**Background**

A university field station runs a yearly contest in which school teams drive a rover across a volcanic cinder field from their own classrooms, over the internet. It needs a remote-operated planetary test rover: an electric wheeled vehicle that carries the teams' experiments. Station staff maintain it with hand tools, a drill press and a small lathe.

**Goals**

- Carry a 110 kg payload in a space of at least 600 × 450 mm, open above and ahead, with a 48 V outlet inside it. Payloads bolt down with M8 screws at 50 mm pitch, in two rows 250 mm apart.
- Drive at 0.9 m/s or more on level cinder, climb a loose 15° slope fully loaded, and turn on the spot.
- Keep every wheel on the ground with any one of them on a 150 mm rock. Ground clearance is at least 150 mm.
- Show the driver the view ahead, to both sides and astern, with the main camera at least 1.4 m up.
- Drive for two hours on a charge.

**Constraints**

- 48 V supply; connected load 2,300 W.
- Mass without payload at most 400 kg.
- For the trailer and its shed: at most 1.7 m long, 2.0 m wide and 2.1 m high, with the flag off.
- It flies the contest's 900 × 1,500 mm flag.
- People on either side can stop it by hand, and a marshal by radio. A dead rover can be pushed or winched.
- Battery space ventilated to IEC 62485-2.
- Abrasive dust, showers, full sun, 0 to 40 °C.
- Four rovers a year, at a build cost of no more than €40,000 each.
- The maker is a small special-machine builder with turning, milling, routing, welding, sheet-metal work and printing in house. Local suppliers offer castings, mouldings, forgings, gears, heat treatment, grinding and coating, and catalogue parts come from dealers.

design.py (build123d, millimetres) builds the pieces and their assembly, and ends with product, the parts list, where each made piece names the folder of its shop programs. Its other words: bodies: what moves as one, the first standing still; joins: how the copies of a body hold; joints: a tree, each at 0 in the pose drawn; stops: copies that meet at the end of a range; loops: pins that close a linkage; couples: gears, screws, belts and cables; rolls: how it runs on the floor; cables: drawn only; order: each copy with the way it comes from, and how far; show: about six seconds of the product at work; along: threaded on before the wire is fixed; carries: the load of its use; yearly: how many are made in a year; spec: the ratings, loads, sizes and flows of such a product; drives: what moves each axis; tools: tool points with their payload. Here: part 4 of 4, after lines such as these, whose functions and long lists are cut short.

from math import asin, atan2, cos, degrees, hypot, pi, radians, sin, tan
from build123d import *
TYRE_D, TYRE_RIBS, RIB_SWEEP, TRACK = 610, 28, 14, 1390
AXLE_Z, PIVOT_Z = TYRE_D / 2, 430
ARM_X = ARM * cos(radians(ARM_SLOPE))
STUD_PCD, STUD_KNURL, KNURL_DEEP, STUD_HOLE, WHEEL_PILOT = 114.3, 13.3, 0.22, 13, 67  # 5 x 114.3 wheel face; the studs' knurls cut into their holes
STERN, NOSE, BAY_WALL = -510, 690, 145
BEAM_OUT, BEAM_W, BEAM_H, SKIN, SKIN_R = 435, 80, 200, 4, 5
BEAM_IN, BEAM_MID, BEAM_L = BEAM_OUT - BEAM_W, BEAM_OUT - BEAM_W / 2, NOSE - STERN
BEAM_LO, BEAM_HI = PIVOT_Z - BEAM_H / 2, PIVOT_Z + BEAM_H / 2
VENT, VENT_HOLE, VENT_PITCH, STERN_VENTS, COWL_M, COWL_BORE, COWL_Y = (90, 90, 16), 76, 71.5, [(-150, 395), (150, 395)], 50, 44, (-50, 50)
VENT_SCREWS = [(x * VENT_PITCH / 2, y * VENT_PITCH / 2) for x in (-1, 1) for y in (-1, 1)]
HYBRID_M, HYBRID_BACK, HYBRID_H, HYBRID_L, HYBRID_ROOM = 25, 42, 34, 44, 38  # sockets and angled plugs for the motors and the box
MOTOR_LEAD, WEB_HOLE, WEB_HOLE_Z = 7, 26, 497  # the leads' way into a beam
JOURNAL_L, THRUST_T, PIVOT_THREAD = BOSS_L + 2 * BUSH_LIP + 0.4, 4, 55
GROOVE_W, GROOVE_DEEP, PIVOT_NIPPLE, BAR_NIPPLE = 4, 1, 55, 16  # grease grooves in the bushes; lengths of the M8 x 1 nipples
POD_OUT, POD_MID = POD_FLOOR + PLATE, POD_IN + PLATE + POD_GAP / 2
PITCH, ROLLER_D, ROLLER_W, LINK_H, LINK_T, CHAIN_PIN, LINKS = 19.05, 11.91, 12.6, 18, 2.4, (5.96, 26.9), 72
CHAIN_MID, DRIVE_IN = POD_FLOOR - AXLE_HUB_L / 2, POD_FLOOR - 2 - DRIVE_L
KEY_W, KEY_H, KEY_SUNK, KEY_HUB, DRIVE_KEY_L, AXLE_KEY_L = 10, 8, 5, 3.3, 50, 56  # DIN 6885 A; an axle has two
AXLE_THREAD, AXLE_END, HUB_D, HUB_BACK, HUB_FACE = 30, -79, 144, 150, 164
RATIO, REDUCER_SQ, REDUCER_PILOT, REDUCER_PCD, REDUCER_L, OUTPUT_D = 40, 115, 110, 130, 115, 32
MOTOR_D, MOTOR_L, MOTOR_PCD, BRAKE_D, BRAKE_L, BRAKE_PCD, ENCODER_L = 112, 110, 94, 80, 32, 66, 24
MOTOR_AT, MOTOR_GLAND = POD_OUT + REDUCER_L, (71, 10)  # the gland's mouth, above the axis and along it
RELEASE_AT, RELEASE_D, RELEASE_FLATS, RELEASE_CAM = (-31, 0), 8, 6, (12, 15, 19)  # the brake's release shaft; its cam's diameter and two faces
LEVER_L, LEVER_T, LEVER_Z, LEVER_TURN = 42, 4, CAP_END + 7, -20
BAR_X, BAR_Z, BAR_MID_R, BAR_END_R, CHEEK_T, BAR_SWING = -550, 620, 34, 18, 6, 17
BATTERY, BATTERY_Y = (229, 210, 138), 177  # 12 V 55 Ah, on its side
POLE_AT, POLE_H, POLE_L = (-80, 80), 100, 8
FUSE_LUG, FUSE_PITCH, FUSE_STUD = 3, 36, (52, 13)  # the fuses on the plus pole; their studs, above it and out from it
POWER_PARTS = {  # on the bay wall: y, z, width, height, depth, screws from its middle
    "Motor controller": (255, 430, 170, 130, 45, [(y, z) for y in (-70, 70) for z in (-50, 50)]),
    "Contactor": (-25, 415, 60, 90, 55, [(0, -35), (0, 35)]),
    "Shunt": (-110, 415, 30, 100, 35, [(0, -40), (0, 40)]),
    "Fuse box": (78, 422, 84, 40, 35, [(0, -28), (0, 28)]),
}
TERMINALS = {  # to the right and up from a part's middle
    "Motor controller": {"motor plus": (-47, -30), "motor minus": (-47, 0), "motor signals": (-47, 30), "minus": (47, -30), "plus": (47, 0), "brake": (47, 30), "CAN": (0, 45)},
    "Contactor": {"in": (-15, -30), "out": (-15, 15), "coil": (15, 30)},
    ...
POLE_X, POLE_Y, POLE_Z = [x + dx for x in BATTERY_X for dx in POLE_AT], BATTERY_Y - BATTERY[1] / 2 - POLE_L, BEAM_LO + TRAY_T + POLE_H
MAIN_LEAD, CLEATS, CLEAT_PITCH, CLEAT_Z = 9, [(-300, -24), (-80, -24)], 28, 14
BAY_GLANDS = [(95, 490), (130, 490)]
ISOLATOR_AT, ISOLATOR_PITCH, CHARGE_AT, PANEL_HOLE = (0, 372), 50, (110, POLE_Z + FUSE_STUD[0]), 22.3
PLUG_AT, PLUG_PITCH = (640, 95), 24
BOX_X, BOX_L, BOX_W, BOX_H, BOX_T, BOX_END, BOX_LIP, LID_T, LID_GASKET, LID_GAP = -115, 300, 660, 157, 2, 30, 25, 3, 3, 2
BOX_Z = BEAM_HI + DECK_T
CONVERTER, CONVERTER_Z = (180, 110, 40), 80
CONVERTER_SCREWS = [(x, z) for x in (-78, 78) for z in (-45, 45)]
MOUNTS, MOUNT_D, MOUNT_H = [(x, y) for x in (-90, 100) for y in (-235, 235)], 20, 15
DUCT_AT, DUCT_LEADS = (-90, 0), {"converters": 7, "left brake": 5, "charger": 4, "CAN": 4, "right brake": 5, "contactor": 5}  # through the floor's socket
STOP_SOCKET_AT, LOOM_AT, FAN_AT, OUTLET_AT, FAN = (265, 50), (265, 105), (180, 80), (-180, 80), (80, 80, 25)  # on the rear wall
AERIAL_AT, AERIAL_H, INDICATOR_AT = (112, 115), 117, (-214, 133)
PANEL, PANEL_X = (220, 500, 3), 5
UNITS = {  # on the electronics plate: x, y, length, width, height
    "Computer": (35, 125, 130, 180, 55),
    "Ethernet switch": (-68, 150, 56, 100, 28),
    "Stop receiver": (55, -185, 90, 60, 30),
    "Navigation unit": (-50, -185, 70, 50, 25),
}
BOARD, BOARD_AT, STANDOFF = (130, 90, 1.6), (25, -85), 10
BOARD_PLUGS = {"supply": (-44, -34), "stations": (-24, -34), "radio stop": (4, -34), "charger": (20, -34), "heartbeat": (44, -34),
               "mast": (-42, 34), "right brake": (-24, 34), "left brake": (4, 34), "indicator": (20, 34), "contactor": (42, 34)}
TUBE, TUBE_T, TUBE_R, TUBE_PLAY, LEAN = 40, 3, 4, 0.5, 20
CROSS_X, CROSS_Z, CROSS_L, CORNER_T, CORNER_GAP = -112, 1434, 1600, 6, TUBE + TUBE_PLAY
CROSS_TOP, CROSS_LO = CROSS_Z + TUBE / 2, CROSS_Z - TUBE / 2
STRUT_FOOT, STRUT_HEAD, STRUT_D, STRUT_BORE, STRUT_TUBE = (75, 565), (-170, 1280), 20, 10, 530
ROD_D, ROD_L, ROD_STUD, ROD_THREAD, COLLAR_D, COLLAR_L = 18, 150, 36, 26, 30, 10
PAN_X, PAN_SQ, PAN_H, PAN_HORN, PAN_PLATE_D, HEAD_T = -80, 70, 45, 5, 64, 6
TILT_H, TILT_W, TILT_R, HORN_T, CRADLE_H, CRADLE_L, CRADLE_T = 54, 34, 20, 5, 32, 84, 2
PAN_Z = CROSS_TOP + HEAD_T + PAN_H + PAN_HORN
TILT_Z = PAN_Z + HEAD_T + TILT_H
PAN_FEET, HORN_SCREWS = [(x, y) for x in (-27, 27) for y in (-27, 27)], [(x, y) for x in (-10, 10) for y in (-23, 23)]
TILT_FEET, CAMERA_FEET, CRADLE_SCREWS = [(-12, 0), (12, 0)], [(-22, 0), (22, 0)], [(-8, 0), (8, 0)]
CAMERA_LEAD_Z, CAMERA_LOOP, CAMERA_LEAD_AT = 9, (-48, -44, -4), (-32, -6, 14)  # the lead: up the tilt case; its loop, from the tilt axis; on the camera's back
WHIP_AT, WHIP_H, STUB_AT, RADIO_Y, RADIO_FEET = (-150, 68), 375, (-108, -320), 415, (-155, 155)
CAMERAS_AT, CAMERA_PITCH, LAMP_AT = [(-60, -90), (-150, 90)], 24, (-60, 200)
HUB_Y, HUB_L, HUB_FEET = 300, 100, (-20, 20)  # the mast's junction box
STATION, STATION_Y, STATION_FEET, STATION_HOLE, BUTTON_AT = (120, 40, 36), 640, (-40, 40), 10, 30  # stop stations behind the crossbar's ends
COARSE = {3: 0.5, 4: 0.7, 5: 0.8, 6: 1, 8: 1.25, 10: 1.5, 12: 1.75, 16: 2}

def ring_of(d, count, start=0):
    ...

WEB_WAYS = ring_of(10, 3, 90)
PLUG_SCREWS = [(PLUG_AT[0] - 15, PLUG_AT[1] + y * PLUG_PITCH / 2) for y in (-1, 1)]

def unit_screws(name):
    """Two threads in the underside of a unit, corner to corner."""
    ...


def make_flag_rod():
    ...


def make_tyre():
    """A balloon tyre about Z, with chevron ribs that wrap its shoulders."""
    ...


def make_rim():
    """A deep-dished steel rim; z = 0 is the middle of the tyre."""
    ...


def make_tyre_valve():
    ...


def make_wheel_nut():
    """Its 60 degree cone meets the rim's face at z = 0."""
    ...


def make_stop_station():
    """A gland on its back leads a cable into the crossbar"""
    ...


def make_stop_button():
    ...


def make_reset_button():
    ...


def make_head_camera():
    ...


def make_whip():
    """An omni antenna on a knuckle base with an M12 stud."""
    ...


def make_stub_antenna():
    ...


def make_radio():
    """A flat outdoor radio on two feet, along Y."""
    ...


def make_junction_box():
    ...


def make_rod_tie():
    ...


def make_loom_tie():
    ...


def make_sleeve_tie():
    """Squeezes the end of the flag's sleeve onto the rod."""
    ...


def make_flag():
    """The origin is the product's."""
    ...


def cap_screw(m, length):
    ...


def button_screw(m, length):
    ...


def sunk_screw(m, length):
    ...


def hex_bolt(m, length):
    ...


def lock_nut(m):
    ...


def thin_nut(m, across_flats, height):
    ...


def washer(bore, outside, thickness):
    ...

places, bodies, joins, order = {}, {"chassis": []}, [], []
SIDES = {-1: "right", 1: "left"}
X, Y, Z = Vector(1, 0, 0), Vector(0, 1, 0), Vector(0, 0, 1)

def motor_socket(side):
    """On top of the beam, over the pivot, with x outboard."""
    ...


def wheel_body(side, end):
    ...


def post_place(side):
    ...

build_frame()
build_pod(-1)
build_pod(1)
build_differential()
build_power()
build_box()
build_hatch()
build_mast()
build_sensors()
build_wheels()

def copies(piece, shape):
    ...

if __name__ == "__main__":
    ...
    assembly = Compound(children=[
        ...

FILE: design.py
        *copies("Head camera", make_head_camera()),  # Head camera
        *copies("Whip", make_whip()),  # Whip
        *copies("Stub antenna", make_stub_antenna()),  # Stub antenna
        *copies("Radio", make_radio()),  # Radio
        *copies("Junction box", make_junction_box()),  # Junction box
        *copies("Stop station", make_stop_station()),  # Stop station
        *copies("Stop button", make_stop_button()),  # Stop button
        *copies("Reset button", make_reset_button()),  # Reset button
        *copies("Loom tie", make_loom_tie()),  # Loom tie
        *copies("Flag rod", make_flag_rod()),  # Flag rod
        *copies("Rod tie", make_rod_tie()),  # Rod tie
        *copies("Flag", make_flag()),  # Flag
        *copies("Sleeve tie", make_sleeve_tie()),  # Sleeve tie
        *copies("Rim", make_rim()),  # Rim
        *copies("Tyre", make_tyre()),  # Tyre
        *copies("Tyre valve", make_tyre_valve()),  # Tyre valve
        *copies("Wheel nut", make_wheel_nut()),  # Wheel nut
        *copies("Button screw M10x25", button_screw(10, 25)),  # Button screw M10x25
        *copies("Button screw M3x6", button_screw(3, 6)),  # Button screw M3x6
        *copies("Button screw M4x10", button_screw(4, 10)),  # Button screw M4x10
        *copies("Button screw M4x12", button_screw(4, 12)),  # Button screw M4x12
        *copies("Button screw M4x8", button_screw(4, 8)),  # Button screw M4x8
        *copies("Button screw M5x10", button_screw(5, 10)),  # Button screw M5x10
        *copies("Button screw M5x12", button_screw(5, 12)),  # Button screw M5x12
        *copies("Button screw M6x10", button_screw(6, 10)),  # Button screw M6x10
        *copies("Button screw M6x12", button_screw(6, 12)),  # Button screw M6x12
        *copies("Button screw M6x16", button_screw(6, 16)),  # Button screw M6x16
        *copies("Button screw M8x16", button_screw(8, 16)),  # Button screw M8x16
        *copies("Button screw M8x20", button_screw(8, 20)),  # Button screw M8x20
        *copies("Button screw M8x25", button_screw(8, 25)),  # Button screw M8x25
        *copies("Button screw M8x30", button_screw(8, 30)),  # Button screw M8x30
        *copies("Button screw M8x40", button_screw(8, 40)),  # Button screw M8x40
        *copies("Cap screw M10x100", cap_screw(10, 100)),  # Cap screw M10x100
        *copies("Cap screw M10x30", cap_screw(10, 30)),  # Cap screw M10x30
        *copies("Cap screw M3x30", cap_screw(3, 30)),  # Cap screw M3x30
        *copies("Cap screw M4x35", cap_screw(4, 35)),  # Cap screw M4x35
        *copies("Cap screw M4x40", cap_screw(4, 40)),  # Cap screw M4x40
        *copies("Cap screw M4x50", cap_screw(4, 50)),  # Cap screw M4x50
        *copies("Cap screw M6x12", cap_screw(6, 12)),  # Cap screw M6x12
        *copies("Cap screw M6x120", cap_screw(6, 120)),  # Cap screw M6x120
        *copies("Cap screw M6x60", cap_screw(6, 60)),  # Cap screw M6x60
        *copies("Cap screw M8x25", cap_screw(8, 25)),  # Cap screw M8x25
        *copies("Hex bolt M10x65", hex_bolt(10, 65)),  # Hex bolt M10x65
        *copies("Hex bolt M12x40", hex_bolt(12, 40)),  # Hex bolt M12x40
        *copies("Hex bolt M12x55", hex_bolt(12, 55)),  # Hex bolt M12x55
        *copies("Hex bolt M16x55", hex_bolt(16, 55)),  # Hex bolt M16x55
        *copies("Hex bolt M8x50", hex_bolt(8, 50)),  # Hex bolt M8x50
        *copies("Hex bolt M8x65", hex_bolt(8, 65)),  # Hex bolt M8x65
        *copies("Lock nut M10", lock_nut(10)),  # Lock nut M10
        *copies("Lock nut M12", lock_nut(12)),  # Lock nut M12
        *copies("Lock nut M16", lock_nut(16)),  # Lock nut M16
        *copies("Lock nut M6", lock_nut(6)),  # Lock nut M6
        *copies("Lock nut M8", lock_nut(8)),  # Lock nut M8
        *copies("Sunk screw M4x12", sunk_screw(4, 12)),  # Sunk screw M4x12
        *copies("Sunk screw M4x20", sunk_screw(4, 20)),  # Sunk screw M4x20
        *copies("Sunk screw M6x16", sunk_screw(6, 16)),  # Sunk screw M6x16
        *copies("Sunk screw M8x20", sunk_screw(8, 20)),  # Sunk screw M8x20
        *copies("Sunk screw M8x25", sunk_screw(8, 25)),  # Sunk screw M8x25
        *copies("Thin nut M8", thin_nut(8, 13, 4)),  # Thin nut M8
        *copies("Washer M10", washer(10.5, 20, 2)),  # Washer M10
        *copies("Washer M4", washer(4.3, 9, 0.8)),  # Washer M4
    ])


# ================================================================ The product

AL, SHEET = "aluminium 6061-T6", "aluminium 5052-H32"
OLIVE, BLACK, GREY, PALE, WHITE = "#3c4a32 paint", "#17181a paint", "#8d9298 paint", "#c4c8bc paint", "#ecece8 paint"
MADE = {
    (SHEET, OLIVE): ["Beam channel", "Beam web", "Bay wall", "Stern wall"],
    (AL, OLIVE): ["Nut bar", "Pivot boss"],
    (AL, PALE): ["End plate"],
    (SHEET, BLACK): ["Deck", "Hatch", "Pod wall", "Pod cover", "Hand cover"],
    (AL, BLACK): ["Pod outer plate", "Pod inner plate", "Link ear", "Tower plate", "Buffer block", "Mast foot", "Mast post", "Crossbar", "Corner plate", "Knee brace",
                  "Strut lug", "Strut tube", "Tower spacer", "Flag rod", "Bay rail"],
    (SHEET, GREY): ["Box body", "Box end", "Box lid", "Name plate"],
    (SHEET, WHITE): ["Sensor shelf"],
    (SHEET, "aluminium"): ["Belly plate", "Battery tray", "Electronics plate", "Camera cradle"],
    (AL, "aluminium"): ["Battery post", "Hold-down bar", "Backing bar", "Jack block", "Bearing carrier", "Labyrinth ring", "Motor cap", "Strut rod", "Strut collar", "Strut spacer", "Head plate", "Pan plate"],
    ("alloy steel 42CrMo4", "blackened steel"): ["Axle", "Trunnion"],
    ("steel C45", "blackened steel"): ["Axle sprocket", "Sprocket hub", "Drive sprocket", "Bearing spacer", "Bar pin"],
    ("steel C45", "zinc steel"): ["Thrust washer", "End washer", "Link"],
    ("structural steel S355", BLACK): ["Bar cheek", "Bar hub", "Strike pad", "Release lever"],
    ("phosphor bronze", "bronze"): ["Pivot bush", "Bar bush"],
    ("stainless steel 304", "stainless steel"): ["U-bolt"],
    ("rubber NBR", "black rubber"): ["Pod gasket", "Hand gasket"],
    ("foam", "black rubber"): ["Lid gasket", "Hatch gasket", "Battery pad", "Battery cushion"],
    ("FR4", "green"): ["Safety board"],
}
pieces = {name: {"folder": name.lower().replace(" ", "_").replace("-", "_"), "material": material, "finish": finish} for (material, finish), names in MADE.items() for name in names}


def thread(d, start, end, male=False, pitch=None):
    return {"male": male, "d": d, "pitch": pitch or COARSE[d], "from": start, "to": end}


def tapped(d, spots, z, depth):
    return [thread(d, (x, y, z), (x, y, z + depth)) for x, y in spots]


def along_z(d, z0, z1, male=False, pitch=None):
    return [thread(d, (0, 0, z0), (0, 0, z1), male, pitch)]


def buy(piece, name, material, finish, grams=None, threads=None):
    pieces[piece] = {"bought": name, "material": material, "finish": finish} | ({"grams": grams} if grams else {}) | ({"threads": threads} if threads else {})


pieces["Strut rod"]["threads"] = along_z(12, ROD_L + 4, ROD_L + ROD_STUD, True) + along_z(12, 0, ROD_THREAD)
pieces["Strut tube"]["threads"] = along_z(12, 0, 36) + along_z(12, STRUT_TUBE - 36, STRUT_TUBE)

WHEEL = "all-terrain wheel 24 x 10.5-8: tyre on steel rim, 5 x 114.3, with valve"
buy("Tyre", WHEEL, "rubber NR", "#55534f rubber", 8000)
buy("Rim", WHEEL, "steel", "#45423e paint", 3600)
buy("Tyre valve", WHEEL, "rubber EPDM", "black rubber", 10)
buy("Wheel stud", f"knurled wheel stud M12 x 1.5 x 38, knurl {STUD_KNURL}", "steel", "zinc steel", threads=along_z(12, 12, 38, True, 1.5))
buy("Wheel nut", "wheel nut M12 x 1.5, 60 degree seat", "steel", "zinc steel", threads=along_z(12, -3, 15, pitch=1.5))
buy("Bearing cup", "cup of tapered roller bearing 30207, 35 x 72 x 18.25", "bearing steel 100Cr6", "steel", 110)
buy("Bearing cone", "cone of tapered roller bearing 30207, 35 x 72 x 18.25", "bearing steel 100Cr6", "steel", 220)
buy("Lip seal", "double-lip shaft seal 45 x 62 x 8", "rubber NBR", "black rubber")
buy("V-ring", "V-ring seal VA-110", "rubber NBR", "black rubber")
buy("Bar V-ring", "V-ring seal VS-45", "rubber NBR", "black rubber")
for piece, length in (("Pivot nipple", PIVOT_NIPPLE), ("Bar nipple", BAR_NIPPLE)):
    buy(piece, f"grease nipple M8 x 1, {length} long", "steel", "zinc steel", threads=along_z(8, -6, 1, True, 1))
buy("Axle nut", "shaft nut with locking device KMK 6, M30 x 1.5", "steel", "steel", threads=along_z(AXLE_THREAD, 0, 9, pitch=1.5))
buy("Pivot nut", "shaft nut with locking device KMK 11, M55 x 2", "steel", "steel", threads=along_z(PIVOT_THREAD, 0, 13, pitch=2))
for piece, length in (("Axle key", AXLE_KEY_L), ("Drive key", DRIVE_KEY_L)):
    buy(piece, f"parallel key DIN 6885 A {KEY_W} x {KEY_H} x {length}", "steel C45", "steel")
buy("Sealing washer", "bonded sealing washer M4, 4.1 x 7.2 x 1", "steel", "zinc steel")
buy("Chain", f"roller chain ISO 606 12A-1, {LINKS} links, with joining link", "steel", "blackened steel", 2060)
REDUCER, MOTOR = "planetary reducer, frame 115, two stages, 40:1, 260 N m", "permanent-magnet DC motor 48 V 1 kW, 3000 rpm, 3.2 N m, 6 N m peak, with thermistor"
buy("Reducer case", REDUCER, "steel", "#96704c paint", 5400, tapped(6, ring_of(MOTOR_PCD, 4, 45), REDUCER_L, -16))
buy("Reducer output", REDUCER, "steel", "steel", 2900, tapped(8, [(0, 0)], DRIVE_IN + 1 - POD_OUT, 20))
buy("Reducer input", REDUCER, "steel", "steel", 200)
buy("Motor stator", MOTOR, "steel", "#96704c paint", 4700, tapped(4, ring_of(BRAKE_PCD, 3, 30), MOTOR_L, -12))
buy("Motor rotor", MOTOR, "steel", "copper", 2100)
BRAKE, ENCODER = "spring-applied brake 8 N m, 24 V 20 W, with detented hand release", "incremental encoder, 1024 lines, 5 V, hollow shaft 12"
buy("Brake body", BRAKE, "steel", "zinc steel", 900, tapped(4, ring_of(BRAKE_PCD, 3, 90), BRAKE_L, -12) + tapped(3, ring_of(36, 2), BRAKE_L, -9))
buy("Brake disc", BRAKE, "steel", "dark grey paint", 90)
buy("Brake release", BRAKE, "steel", "zinc steel", 30, along_z(4, LEVER_Z + LEVER_T - 9.2, LEVER_Z + LEVER_T - 0.2))
buy("Encoder body", ENCODER, "aluminium", "black plastic", 70)
buy("Encoder disc", ENCODER, "aluminium", "aluminium", 10)
pieces["Cap O-ring"] = {"bought": "ORING 108x2.5"}
pieces["Release O-ring"] = {"bought": "ORING 5.5x1.5"}
pieces["Gland"] = {"bought": "GLAND M16", "finish": "black plastic"}
buy("Gland nut", "gland lock nut M16 x 1.5", "brass", "nickel", threads=along_z(16, 0, 4, pitch=1.5))
buy("Breather", "filtered breather M10", "brass", "brass", threads=along_z(10, -9, 0, True))
buy("Rod end body", "rod end SA16, M16 male", "steel", "zinc steel", threads=along_z(16, -66, -26, True))
buy("Rod end ball", "rod end SA16, M16 male", "bearing steel 100Cr6", "steel")
buy("Strut eye", "rod end SA12, M12 male", "steel", "zinc steel", threads=along_z(12, -54, -21, True))
buy("Buffer", "polyurethane buffer 40 x 30 with M8 stud", "TPU", "black rubber", 55, along_z(8, -20, 0, True))
buy("Towing eye", "eye bolt DIN 580 M12", "steel", "zinc steel", threads=along_z(12, -20.5, 0, True))
buy("Battery", "sealed AGM battery 12 V 55 Ah", "ABS", "dark grey plastic", 17500,
    [thread(6, (x, BATTERY[1] / 2 + POLE_L, POLE_H), (x, BATTERY[1] / 2 - POLE_L, POLE_H)) for x in POLE_AT])
buy("Terminal fuse", "double battery terminal fuse 58 V, 125 A and 30 A", "PBT-GF30 V0", "#c0281e plastic", 190)
buy("Cable cleat", "twin cable cleat for 9 mm, M6", "PA6-GF30 V0", "black plastic", threads=along_z(6, 0, 15))
buy("Filter vent", "louvred filter vent for an 80 mm opening, IP54", "ASA", "black plastic", 55, tapped(4, VENT_SCREWS, 0, 11))
buy("Vent cowl", "mushroom vent M50 x 1.5 with gauze at least 60% open", "PA6", "black plastic", threads=along_z(COWL_M, -12, 0, True, 1.5))
buy("Cowl nut", "lock nut M50 x 1.5", "PA6", "black plastic", threads=along_z(COWL_M, 0, 6, pitch=1.5))
buy("Fan", "fan 80 x 25, 12 V 3 W, 70 m3/h", "PBT-GF30 V0", "black plastic", 90)
buy("Hybrid socket", "sealed hybrid socket M25, two poles of 60 A and 12 of 5 A, keyed", "aluminium", "dark grey paint", 80,
    along_z(HYBRID_M, -16, 0, True, 1.5) + along_z(HYBRID_M, 4, 15, True, 1.5))
buy("Hybrid plug", "angled hybrid plug M25, keyed, with cable gland", "aluminium", BLACK, 110, along_z(HYBRID_M, 4, 16, pitch=1.5))
buy("Hybrid nut", "panel nut M25 x 1.5", "brass", "nickel", threads=along_z(HYBRID_M, 0, 5, pitch=1.5))
for piece, name, finish, grams in (
    ("Motor controller", "regenerative DC motor controller 48 V, 30 A, 60 A peak, CAN and encoder input", "black paint", 900),
    ("Contactor", "main contactor 48 V 150 A, coil 24 V 12 W, with precharge resistor and mirror contact", "black plastic", 450),
    ("Shunt", "current shunt 150 A 50 mV with busbar", "brass", 160),
):
    buy(piece, name, "PBT-GF30 V0", finish, grams, tapped(5, POWER_PARTS[piece][5], 0, 12))
buy("Fuse box", "sealed through-panel fuse box 58 V with return bar, fuses 60 A, 60 A, 30 A and 10 A", "PBT-GF30 V0", "#34465a plastic", 260,
    tapped(5, POWER_PARTS["Fuse box"][5], -SKIN, -11))
buy("Isolator", "lockable battery isolator switch 48 V 200 A", "PBT-GF30 V0", "#c0281e plastic", 220, tapped(5, [(k * ISOLATOR_PITCH / 2, 0) for k in (-1, 1)], 0, 12))
buy("Charging socket", "capped charging socket 58 V 20 A, M22, with a contact that its plug opens", "PA6-GF30 V0", "black plastic", 50, along_z(22, -14, 0, True, 1.5))
buy("Loom socket", "sealed socket M22, 12 poles and one coaxial, with keyed plug", "aluminium", "dark grey paint", 70, along_z(22, -14, 0, True, 1.5))
buy("Stop socket", "sealed socket M22, 6 poles, with keyed plug", "aluminium", "dark grey paint", 60, along_z(22, -14, 0, True, 1.5))
STOP_STATION = "emergency stop station 24 V 3 A: latching mushroom with two opening contacts, and reset button"
buy("Stop station", STOP_STATION, "PC V0", "#d8b020 plastic", 130, tapped(6, [(x, 0) for x in STATION_FEET], 0, 14))
buy("Stop button", STOP_STATION, "PA6-GF30 V0", "#c0281e plastic", 25)
buy("Reset button", STOP_STATION, "PA6-GF30 V0", "#2050a0 plastic", 6)
buy("Stop aerial", "angled bulkhead antenna 868 MHz with M12 stud", "TPU", "black rubber", 45, along_z(12, -14, 0, True))
buy("Indicator", "sealed panel indicator M12, 24 V 0.5 W", "brass", "nickel", 12, along_z(12, -14, 0, True))
buy("Panel nut", "panel nut M22 x 1.5", "brass", "nickel", threads=along_z(22, 0, 5, pitch=1.5))
buy("Payload plug", "two-pole power connector 48 V 120 A with handle", "PC V0", "dark grey plastic", 150, tapped(4, [(x - PLUG_AT[0], y - PLUG_AT[1]) for x, y in PLUG_SCREWS], 0, 12))
buy("Converter 24 V", "isolated converter 48 V to 24 V 200 W", "aluminium", "aluminium", 850, tapped(4, CONVERTER_SCREWS, 0, 10))
buy("Converter 12 V", "isolated converter 48 V to 12 V 100 W", "aluminium", "aluminium", 750, tapped(4, CONVERTER_SCREWS, 0, 10))
for piece, name, finish, grams in (
    ("Computer", "fanless computer 12 V 35 W with CAN", "black paint", 1700),
    ("Ethernet switch", "Ethernet switch 12 V 5 W", "dark grey paint", 200),
    ("Stop receiver", "radio stop receiver 868 MHz, 12 V 2 W, two safety contacts, antenna socket, with matching hand transmitter", "#d8b020 plastic", 180),
    ("Navigation unit", "inertial and satellite navigation unit 12 V 3 W", "#c0281e paint", 130),
):
    buy(piece, name, "aluminium", finish, grams, tapped(4, unit_screws(piece), 0, 10))
buy("Rubber mount", "rubber mount 20 x 15, M6 stud and thread", "rubber NR", "black rubber", 14, along_z(6, -12, 0, True) + along_z(6, MOUNT_H, MOUNT_H - 9))
buy("Grommet", f"membrane grommet for a {WEB_HOLE} mm hole", "rubber EPDM", "black rubber")
buy("Tube plug", "ribbed plug for 40 x 40 tube", "LDPE", "black plastic")
PAN, TILT = "sealed worm pan actuator 24 V 10 W, 3 N m, with encoder and slip ring", "sealed worm tilt actuator 24 V 10 W, 3 N m, with encoder"
buy("Pan case", PAN, "aluminium", "#5c6064 paint", 420, tapped(4, PAN_FEET, 0, 10))
buy("Pan output", PAN, "aluminium", "aluminium", 70, tapped(4, HORN_SCREWS, PAN_H + PAN_HORN, -PAN_HORN))
buy("Tilt case", TILT, "aluminium", BLACK, 190, tapped(4, TILT_FEET, -TILT_H, 10))
buy("Tilt output", TILT, "aluminium", "aluminium", 25, [thread(3, (x, k * TILT_W / 2, 0), (x, k * (TILT_W / 2 + HORN_T), 0)) for x, _ in CRADLE_SCREWS for k in (-1, 1)])
buy("Head camera", "sealed network camera 24 V 3 W", "aluminium", BLACK, 170, tapped(4, CAMERA_FEET, 0, 8))
buy("Stereo camera", "sealed stereo camera 24 V 4 W on its foot", "aluminium", BLACK, 280, tapped(4, [(0, k * CAMERA_PITCH / 2) for k in (-1, 1)], 0, -10))
buy("Lamp housing", "LED flood lamp 24 V 18 W in its stirrup", "aluminium", BLACK, 620, along_z(8, 0, -18))
buy("Lamp lens", "LED flood lamp 24 V 18 W in its stirrup", "PC", "#a4a8a8 plastic", 30)
buy("Whip", "omnidirectional antenna 2.4 GHz with M12 stud", "PVC", "white plastic", 190, along_z(12, -14, 0, True))
buy("Stub antenna", "helical satellite antenna", "ASA", "black plastic", 90, along_z(6, 0, 14))
buy("Radio", "outdoor radio modem 24 V 8 W", "ASA", "white plastic", 800, tapped(6, [(0, y) for y in RADIO_FEET], 0, 14))
buy("Junction box", "sealed power, Ethernet and coaxial distributor 24 V", "PBT-GF30", "black plastic", 210, tapped(6, [(x, 0) for x in HUB_FEET], 0, 14))
buy("Loom tie", "cable tie 7 x 300", "PA6", "black plastic")
buy("Rod tie", "cable tie 7 x 300", "PA6", "white plastic")
buy("Sleeve tie", "cable tie 7 x 150", "PA6", "black plastic")
buy("Flag", "flag 900 x 1500 with sleeve", "fabric", "#d8283c cloth", 130)
pieces["Standoff"] = {"bought": f"STANDOFF M3x{STANDOFF}"}
STANDARDS = {"Cap screw": "ISO4762", "Button screw": "ISO7380", "Sunk screw": "ISO10642", "Hex bolt": "ISO4017", "Lock nut": "ISO7040", "Thin nut": "ISO4035", "Washer": "ISO7089", "Clinch nut": "CLINCH"}
for piece in places:
    kind, _, size = piece.rpartition(" ")
    if kind in STANDARDS:
        pieces[piece] = {"bought": f"{STANDARDS[kind]} {size}", "finish": "zinc steel"}


def on_body(piece, body):
    return next(name for name in bodies[body] if name.rpartition("-")[0] == piece)


def hinge(name, on, moves, at, axis, **more):
    return {"name": name, "type": "hinge", "on": on, "moves": moves, "at": at, "axis": axis, **more}


# 3.2 N m (6 peak) x 40 x 34 / 15 at 90%; 3000 rpm / 90.7 is 33 rpm, or 1.05 m/s.
WHEEL_RATED, WHEEL_PEAK, WHEEL_SPEED = 260, 490, 198
# The suspension is passive: uneven ground moves it, and the bar's buffers leave the pods this swing.
POD_SWING, LINK_SWING = (-15.3, 15.8), {"tilt": (-13, 13), "lean": (-25, 25), "turn": (-13, 13)}
joints = [hinge("differential", "chassis", "bar", (BAR_X, 0, BAR_Z), (1, 0, 0), range=(-BAR_SWING, BAR_SWING), holds_by="load")]
loops, couples, drives, wheels = [], [], [], []
for k, (side, name) in enumerate(SIDES.items()):
    pod, sprocket_body, pivot = f"{name} pod", f"{name} sprocket", (0, side * BEAM_MID, PIVOT_Z)
    joints += [
        hinge(f"{name} rocker", "chassis", pod, pivot, (0, 1, 0), range=POD_SWING, holds_by="load"),
        {"name": f"{name} link", "type": "ball", "on": "bar", "moves": f"{name} link", "at": (BAR_X, side * POD_MID, BAR_Z), "axis": (0, 0, 1), "range": LINK_SWING},
        hinge(f"{name} reducer", pod, sprocket_body, (0, side * CHAIN_MID, PIVOT_Z), (0, 1, 0)),
        hinge(f"{name} motor", pod, f"{name} rotor", (0, side * MOTOR_AT, PIVOT_Z), (0, 1, 0)),
        hinge(f"{name} brake release", pod, f"{name} release", (-side * RELEASE_AT[0], side * (MOTOR_AT + MOTOR_L + BRAKE_L), PIVOT_Z + RELEASE_AT[1]), (0, 1, 0),
              holds_by=[f"Release O-ring-{k + 1}", f"Motor cap-{k + 1}"]),
    ]
    loops.append({"between": [f"{name} link", pod], "at": (BAR_X, side * POD_MID, PIVOT_Z), "axis": (0, 1, 0), "type": "ball"})
    small = on_body("Drive sprocket", sprocket_body)
    for j, end in enumerate((1, -1)):
        wheel, chain = wheel_body(side, end), f"Chain-{2 * k + j + 1}"
        joints.append(hinge(wheel, pod, wheel, (-side * end * ARM_X, side * TRACK / 2, AXLE_Z), (0, 1, 0)))
        wheels.append([wheel, on_body("Tyre", wheel)])
        large = on_body("Axle sprocket", wheel)
        # The motor drives both wheels through the reducer; the train is listed from the front wheel back to it
        if "front" in wheel:
            couples.append({"follows": f"{name} reducer", "drive": wheel, "between": [small, large], "belt": chain})
        else:
            couples.append({"follows": wheel, "drive": f"{name} reducer", "between": [large, small], "belt": chain})
    couples.append({"follows": f"{name} motor", "drive": f"{name} reducer", "ratio": RATIO, "between": [f"Reducer input-{k + 1}", f"Reducer output-{k + 1}"], "unit": True})
    # The torque is that of the whole side, shared by its two wheels
    drives.append({"joint": f"{name} front wheel", "by": [f"Motor stator-{k + 1}", f"Motor rotor-{k + 1}"], "rated": WHEEL_RATED, "peak": WHEEL_PEAK, "speed": WHEEL_SPEED, "brake": True})
joints += [
    hinge("pan", "chassis", "turret", (PAN_X, 0, PAN_Z), (0, 0, 1), range=(-170, 170)),
    hinge("tilt", "turret", "camera", (PAN_X, 0, TILT_Z), (0, 1, 0), range=(-30, 60)),
]
# Pan and tilt have no brake: their worms lock themselves
drives += [{"joint": axis.lower(), "by": [f"{axis} case-1", f"{axis} output-1"], "rated": 3, "peak": 4, "speed": 30, "brake": True} for axis in ("Pan", "Tilt")]


def rounded_way(d, corners):
    """Points and directions along (body, point) corners, bent at 3.3 diameters where there is room."""
    points = [Vector(point) for _, point in corners]
    ways = [(b - a).normalized() for a, b in zip(points, points[1:])]
    cuts = [0, *(3.3 * d * tan(radians(a.get_angle(b)) / 2) for a, b in zip(ways, ways[1:])), 0]
    through = []
    for k, way in enumerate(ways):
        run = (points[k + 1] - points[k]).length
        if cuts[k] + cuts[k + 1] > run - 1:
            through.append([corners[k][0], tuple(points[k] + way * run * cuts[k] / (cuts[k] + cuts[k + 1])), tuple(way)])
        else:
            through += [[corners[k][0], tuple(points[k] + way * cuts[k]), tuple(way)], [corners[k + 1][0], tuple(points[k + 1] - way * cuts[k + 1]), tuple(way)]]
    return through


def cable(d, finish, *corners, then=()):
    """A cable on the chassis; then: its further corners, as (body, point)."""
    cables.append({"d": d, "finish": finish, "through": rounded_way(d, [("chassis", corner) for corner in corners] + list(then))})


def stud(part, name, side=1):
    """A terminal of a part on the bay wall; the right controller hangs upside down."""
    (y, z, _, _, depth, _), (right, up) = POWER_PARTS[part], TERMINALS[part][name]
    return Vector(BAY_WALL - SKIN - depth, side * (y - right), z + side * up)


def plug_in(terminal, straight):
    return terminal - X * straight, terminal


def jumper(d, finish, start, end, x):
    """From stud to stud on the bay wall, out to that x and back."""
    cable(d, finish, start, (x, start.Y, start.Z), (x, end.Y, end.Z), end)


def boxed(x, y, z):
    return Vector(BOX_X + x, y, BOX_Z + z)


def unit_top(name, dx=0, dy=0):
    x, y, _, _, height = UNITS[name]
    return boxed(x + dx, y + dy, BOX_T + MOUNT_H + PANEL[2] + height)


def board_plug(name):
    return boxed(BOARD_AT[0] + BOARD_PLUGS[name][0], BOARD_AT[1] + BOARD_PLUGS[name][1], BOX_T + MOUNT_H + STANDOFF + BOARD[2])

def converter_plug(side, x, z=120):
    return boxed(x, side * (BOX_W / 2 - BOX_T - CONVERTER[2]), z)


def rear_plug(spot, depth):
    return boxed(depth - BOX_L / 2, *spot)


def above(point, z):
    return Vector(point.X, point.Y, BOX_Z + z)


def floor_pins(name):
    """A lead's two ends at the box's floor: on the socket's back in the box, and in the plug's gland under the deck."""
    u, v = dict(zip(DUCT_LEADS, [(0, 0), *ring_of(14, 5, 54)]))[name]
    return boxed(DUCT_AT[0] + u, DUCT_AT[1] + v, HYBRID_BACK), boxed(DUCT_AT[0] + HYBRID_L, DUCT_AT[1] + u, v - HYBRID_H)


def through_floor(name, finish, inside, z, *below):
    """From those corners in the box, at that height to the floor's socket; and on from its plug through the hull."""
    back, gland = floor_pins(name)
    cable(DUCT_LEADS[name], finish, *inside, above(back, z), back)
    cable(DUCT_LEADS[name], finish, gland, gland + X * 40, *below)


def from_board(name, z):
    return board_plug(name), above(board_plug(name), z)


def behind_post(along, off=7, aside=0):
    return (post_place(1) * Pos(-TUBE / 2 - off, aside, along)).position


# Supply rails
#   48 V, 2.6 kWh: four batteries in series, 125 A fuse on the plus pole, isolator; minus returns through the shunt; 25 mm2, in cleats.
#   48 V charging, 20 A: from the socket by a 30 A fuse on the plus pole straight to the batteries, so that the isolator stays locked off; 4 mm2.
#   48 V drives, 2 x 20 A, as each controller is set to draw at most 980 W, less half of what the payload draws (30 A, 60 A peak to its motor):
#   contactor, and a 60 A fuse in the fuse box for each motor controller; 10 mm2.
#   48 V auxiliary: from the fuse box, 10 A to the two converters (1.5 mm2) and 30 A to the payload plug (10 mm2).
#   24 V, 8 A: converter to the safety board, which feeds the stop circuit and, by a 4 A fuse and the mast loom, lamp, cameras and radio (37 W, all 24 V).
#   24 V switched, 3 A: through the board's two relays in series to the contactor's coil, both brakes and the indicator; by a 2 A fuse and a diode to pan and tilt.
#   12 V, 8 A: converter to computer, Ethernet switch, stop receiver, navigation unit and fan (48 W). 5 V, 10 mA: made on the safety board.
# Stop circuit: the two relays hold themselves in, and once they have dropped only a station's reset button brings them back. One contact of each
# station and of the stop receiver lies in their coils' plus, with the charging socket's; the second ones lie in the minus, with the watchdog.
# The CAN lead runs from the computer to the right controller and on to the left. Each controller takes its brake's feed from the safety
# board. A hybrid cable (2 x 6 mm2 and 12 cores) from the plug on the beam carries power, brake, encoder and thermistor over the pod to the
# motor's terminal box, and two short leads go on under the cap. Pan, tilt and cameras have their own drivers, and talk Ethernet through the
# junction box, which also passes the satellite antenna's coaxial line into the loom. The whip belongs to the radio, and the aerial behind
# the box to the stop receiver. The fan keeps the box's air about 10 K over the outside's in full sun.
# A lead of several cores is drawn as one cable
cables = []
RED, DARK, SIGNAL = "#8e1c24 rubber", "black rubber", "grey plastic"
ISOLATOR_IN, ISOLATOR_OUT = (Vector(STERN + 26, y, ISOLATOR_AT[1]) for y in (10, -10))
MAIN_FUSE, CHARGE_FUSE = (Vector(POLE_X[0] + x, POLE_Y - FUSE_STUD[1] + y, POLE_Z + FUSE_STUD[0]) for x, y in ((0, -4), (FUSE_PITCH, 4)))
MINUS_POLE, CHARGE = Vector(POLE_X[0], -POLE_Y, POLE_Z), Vector(STERN + 20, *CHARGE_AT)
PLUS_RUN, MINUS_RUN = ([(x, CLEATS[0][1] + k * CLEAT_PITCH / 2, BEAM_LO + CLEAT_Z) for x in (CLEATS[0][0] - 50, CLEATS[1][0] + 50)] for k in (1, -1))
for side in SIDES:
    cable(MAIN_LEAD, RED, *((x, side * y, POLE_Z) for x, y in ((POLE_X[1], POLE_Y), (POLE_X[1], 28), (POLE_X[2], 28), (POLE_X[2], POLE_Y))))
cable(MAIN_LEAD, RED, (POLE_X[3], -POLE_Y, POLE_Z), (POLE_X[3], POLE_Y, POLE_Z))
cable(MAIN_LEAD, RED, MAIN_FUSE, (MAIN_FUSE.X, ISOLATOR_IN.Y, MAIN_FUSE.Z), ISOLATOR_IN + X * 55, ISOLATOR_IN)
cable(MAIN_LEAD, RED, ISOLATOR_OUT, ISOLATOR_OUT + X * 40, *PLUS_RUN, *plug_in(stud("Contactor", "in"), 40))
cable(MAIN_LEAD, DARK, MINUS_POLE, MINUS_POLE + Y * 36, MINUS_RUN[0], MINUS_RUN[1] + X * 55, *plug_in(stud("Shunt", "battery"), 50))
jumper(MAIN_LEAD, RED, stud("Contactor", "in"), stud("Fuse box", "plus"), 52)
jumper(MAIN_LEAD, RED, stud("Contactor", "out"), stud("Fuse box", "drives"), 52)
jumper(7, DARK, stud("Shunt", "load"), stud("Fuse box", "minus"), 36)
cable(5, RED, CHARGE + Y * 4, (CHARGE_FUSE.X, CHARGE.Y + 4, CHARGE.Z), CHARGE_FUSE)
cable(5, DARK, CHARGE - Y * 4, CHARGE + Vector(25, -4, 0), (CHARGE.X + 25, -20, CHARGE.Z), MINUS_POLE + Y * 30, MINUS_POLE)
for k, (side, name) in enumerate(SIDES.items()):
    pod, out = f"{name} pod", (0, side, 0)
    jumper(7, RED, stud("Fuse box", f"{name} drive"), stud("Motor controller", "plus", side), 62)
    jumper(7, DARK, stud("Shunt", "load"), stud("Motor controller", "minus", side), 70)
    through_floor(f"{name} brake", SIGNAL, from_board(f"{name} brake", 75 + 8 * k), 75 + 8 * k, (45, side * 150, 505), *plug_in(stud("Motor controller", "brake", side), 35))
    for lead, colour, (u, v) in zip(("motor plus", "motor minus", "motor signals"), (RED, DARK, SIGNAL), WEB_WAYS):
        start, end = stud("Motor controller", lead, side), Vector(u, side * (BEAM_MID - 10.5), WEB_HOLE_Z + v)
        cable(MOTOR_LEAD, colour, start, start - X * 35, end - Y * side * 90, end)
    plug, gland = (motor_socket(side) * Pos(HYBRID_L, 0, HYBRID_H)).position, Vector(0, side * (MOTOR_AT + MOTOR_GLAND[1]), PIVOT_Z + MOTOR_GLAND[0])
    cables.append({"d": 14, "finish": DARK, "through": [["chassis", tuple(plug), out], [pod, (-20, side * POD_OUT, plug.Z), (0, side, -0.3)], [pod, tuple(gland), out]]})
    for r, w, end in ((49.5, BRAKE_L / 2, BRAKE_D / 2), (-45, BRAKE_L + ENCODER_L / 2, -23)):
        cable(3, SIGNAL, then=[(pod, (side * px, side * (MOTOR_AT + MOTOR_L + pw), PIVOT_Z)) for px, pw in ((r, 0), (r, w), (end, w))])
feed, bus = converter_plug(-1, -76), unit_top("Computer", -30, -84)
through_floor("contactor", SIGNAL, from_board("contactor", 66), 66, (0, 0, 490), *plug_in(stud("Contactor", "coil"), 30))
through_floor("converters", DARK, (feed, feed + Y * 40), 120, (20, 20, 495), *plug_in(stud("Fuse box", "converters"), 40))
through_floor("CAN", SIGNAL, (bus, above(bus, 92)), 92, (30, -60, 490), *plug_in(stud("Motor controller", "CAN", -1), 46))
through_floor("charger", SIGNAL, from_board("charger", 88), 88, (-125, CHARGE.Y, 505), CHARGE + Vector(130, 0, 16), CHARGE + Vector(30, 0, 5), CHARGE + Z * 5)
jumper(4, SIGNAL, *(stud("Motor controller", "CAN", side) for side in SIDES), 62)

# The red payload leads, with their slack lying in the bay.
SLACK = {"payload plus": [(330, 130, 420), (520, 82, 342)],
         "payload minus": [(290, 190, 345), (400, 300, 336), (250, 335, 336), (190, 220, 336), (260, 90, 350), (420, 190, 365), (520, 108, 342)]}
for k, ((y, z), lead) in enumerate(zip(BAY_GLANDS, SLACK)):
    start = stud("Fuse box", lead)
    cable(7, RED, start, start - X * 30, (start.X - 30, y, z), (BAY_WALL + 75, y, z), *SLACK[lead], (PLUG_AT[0] - 40, PLUG_AT[1] + 26 * k - 13, BEAM_LO + 12))

# Inside the box
for d, start, way, end, z in (
    (5, converter_plug(-1, -64, 95), Y, board_plug("supply"), 95),
    (4, converter_plug(1, 72, 105), -Y, unit_top("Computer", 40, 84), 105),
    (4, converter_plug(1, -72, 95), -Y, unit_top("Ethernet switch", 0, 35), 95),
    (4, converter_plug(1, 84, 130), -Y, unit_top("Stop receiver", 30, 0), 130),
    (4, converter_plug(1, -84, 132), -Y, unit_top("Navigation unit", -20, 0), 132),
    (5, rear_plug(STOP_SOCKET_AT, 20), X, board_plug("stations"), 112),
    (3, rear_plug(AERIAL_AT, 14), X, unit_top("Stop receiver", -30, 0), AERIAL_AT[1]),
    (3, rear_plug(INDICATOR_AT, BOX_L - 14), -X, board_plug("indicator"), INDICATOR_AT[1]),
    (5, rear_plug(LOOM_AT, 20) - Z * 5, X, board_plug("mast"), 102),
    (5, rear_plug(LOOM_AT, 20), X, unit_top("Ethernet switch", -15, 20), LOOM_AT[1]),
    (3, rear_plug(LOOM_AT, 20) + Z * 5, X, unit_top("Navigation unit", -20, 18), 140),
):
    cable(d, SIGNAL, start, start + way * 25, above(end, z), end)
cable(6, DARK, converter_plug(-1, 76, 112), converter_plug(1, 76, 112))
for start, end, z in (
    (board_plug("radio stop"), unit_top("Stop receiver"), 80),
    (board_plug("heartbeat"), unit_top("Computer", 40, -84), 100),
    (unit_top("Navigation unit", 15, 0), unit_top("Computer", -55, -84), 105),
    (unit_top("Ethernet switch", 0, -35), unit_top("Computer", -30, 84), 98),
):
    cable(4, SIGNAL, start, above(start, z), above(end, z), end)
feed, fan = converter_plug(1, -66, 105), rear_plug((FAN_AT[0] + 36, 105), BOX_T + FAN[2])
cable(3, SIGNAL, feed, (feed.X, fan.Y, fan.Z), fan)

# Up the left post, and along the crossbar
hub = Vector(CROSS_X - TUBE / 2 - 17, HUB_Y, CROSS_Z)
loom = rear_plug(LOOM_AT, -34)
cable(12, DARK, loom, loom - X * 120, (-490, 330, 690), behind_post(225), behind_post(630), (-255, 335, 1290), hub - Z * 90, hub - Z * 22)
socket, station = rear_plug(STOP_SOCKET_AT, -34), Vector(CROSS_X - (TUBE + STATION[2]) / 2, STATION_Y - STATION[0] / 2, CROSS_Z)
cable(6, DARK, socket, socket - X * 120, (-500, 350, 675), behind_post(225, 3, 9.5), behind_post(630, 3, 9.5), (-270, 450, 1290), station - Y * 100, station)
cable(5, DARK, *((x, y, CROSS_Z) for x, y in ((CROSS_X + TUBE_T - TUBE / 2, STATION_Y), (CROSS_X + 2, STATION_Y), (CROSS_X + 2, -STATION_Y), (CROSS_X + TUBE_T - TUBE / 2, -STATION_Y))))
inner = hub - Y * HUB_L / 2
pan = Vector(PAN_X, -PAN_SQ / 2, CROSS_TOP + 30)
cable(5, DARK, inner + Z * 6, (hub.X, -95, CROSS_Z + 6), (hub.X, -95, pan.Z), pan - Y * 60, pan)
stub = Vector(*STUB_AT, CROSS_TOP + 22) - X * 13
cable(5, DARK, inner - Z * 2, (hub.X, stub.Y + 70, CROSS_Z - 2), stub - X * 45, stub)
lamp, front, rear = Vector(*LAMP_AT, CROSS_LO - 108) + Vector(-24, 54, 0), Vector(*CAMERAS_AT[0], CROSS_LO - 61) - X * 20, Vector(*CAMERAS_AT[1], CROSS_LO - 61) + Y * 65
for d, y, way in ((7, HUB_Y - 20, [lamp - X * 25, lamp]), (5, HUB_Y - 32, [rear + Y * 40, rear]), (5, HUB_Y - 40, [(CROSS_X, HUB_Y - 80, front.Z), front - X * 32, front])):
    cable(d, DARK, (hub.X, y, CROSS_Z - 22), (hub.X, y, way[-1].Z), *way)
radio = Vector(CROSS_X, RADIO_Y - 190, CROSS_TOP + 26)
cable(6, DARK, hub + Vector(-17, -30, 0), hub + Vector(-45, -30, 0), (hub.X - 45, 180, radio.Z), radio + Vector(-12, -50, 0), radio - X * 12)
whip = Vector(*WHIP_AT, CROSS_TOP + HEAD_T + 18) + Y * 12
cable(5, DARK, radio + X * 10, radio + Vector(10, -70, 0), whip + Y * 35, whip)
# The pan actuator's slip ring feeds the tilt actuator. From the side of that, the camera's lead makes a loop that bends on four diameters at full tilt, and passes inside the whip.
cable(3, DARK, then=[("turret", (PAN_X + x, 0, PAN_Z + z)) for x, z in ((30, -2.5), (44, -2.5), (44, 19), (TILT_R, 19))])
cables.append({"d": 4, "finish": DARK, "through": [
    ["turret", (PAN_X, -TILT_W / 2, TILT_Z - TILT_H + CAMERA_LEAD_Z), (0, -1, 0)], ["turret", tuple(Vector(PAN_X, 0, TILT_Z) + CAMERA_LOOP), (-0.6, 0.35, 0.75)],
    ["camera", tuple(Vector(PAN_X, 0, TILT_Z + CRADLE_H) + CAMERA_LEAD_AT), (1, 0, 0)]]})

product = {
    "name": "Remote-operated planetary test rover",
    "yearly": 4,
    "pieces": pieces,
    "bodies": bodies,
    "joins": joins,
    "joints": joints,
    "stops": [{"joint": "differential", "at": -side * BAR_SWING, "between": [f"Strike pad-{k + 1}", f"Buffer-{k + 1}"]} for k, side in enumerate(SIDES)],
    "loops": loops,
    "couples": couples,
    "drives": drives,
    "rolls": {"along": (1, 0, 0), "wheels": wheels},
    "tools": [{"on": "Belly plate-1", "at": ((BAY_WALL + NOSE) / 2, 0, BEAM_LO), "payload_kg": 110}],
    "carries": [{"on": ["Belly plate-1"], "newtons": 1100}],
    "cables": cables,
    "order": order,
    "show": [
        {"move": {"roll": 1500, "tilt": 25}, "seconds": 2},
        {"move": {"pan": 90, "tilt": 45}, "seconds": 1},
        {"move": {"pan": -120, "tilt": -20}, "seconds": 1.5},
        {"move": {"roll": 0, "pan": 0, "tilt": 0}, "seconds": 2},
    ],
    "spec": {"grams": 318000, "volts": 48, "watts": 2300},
}
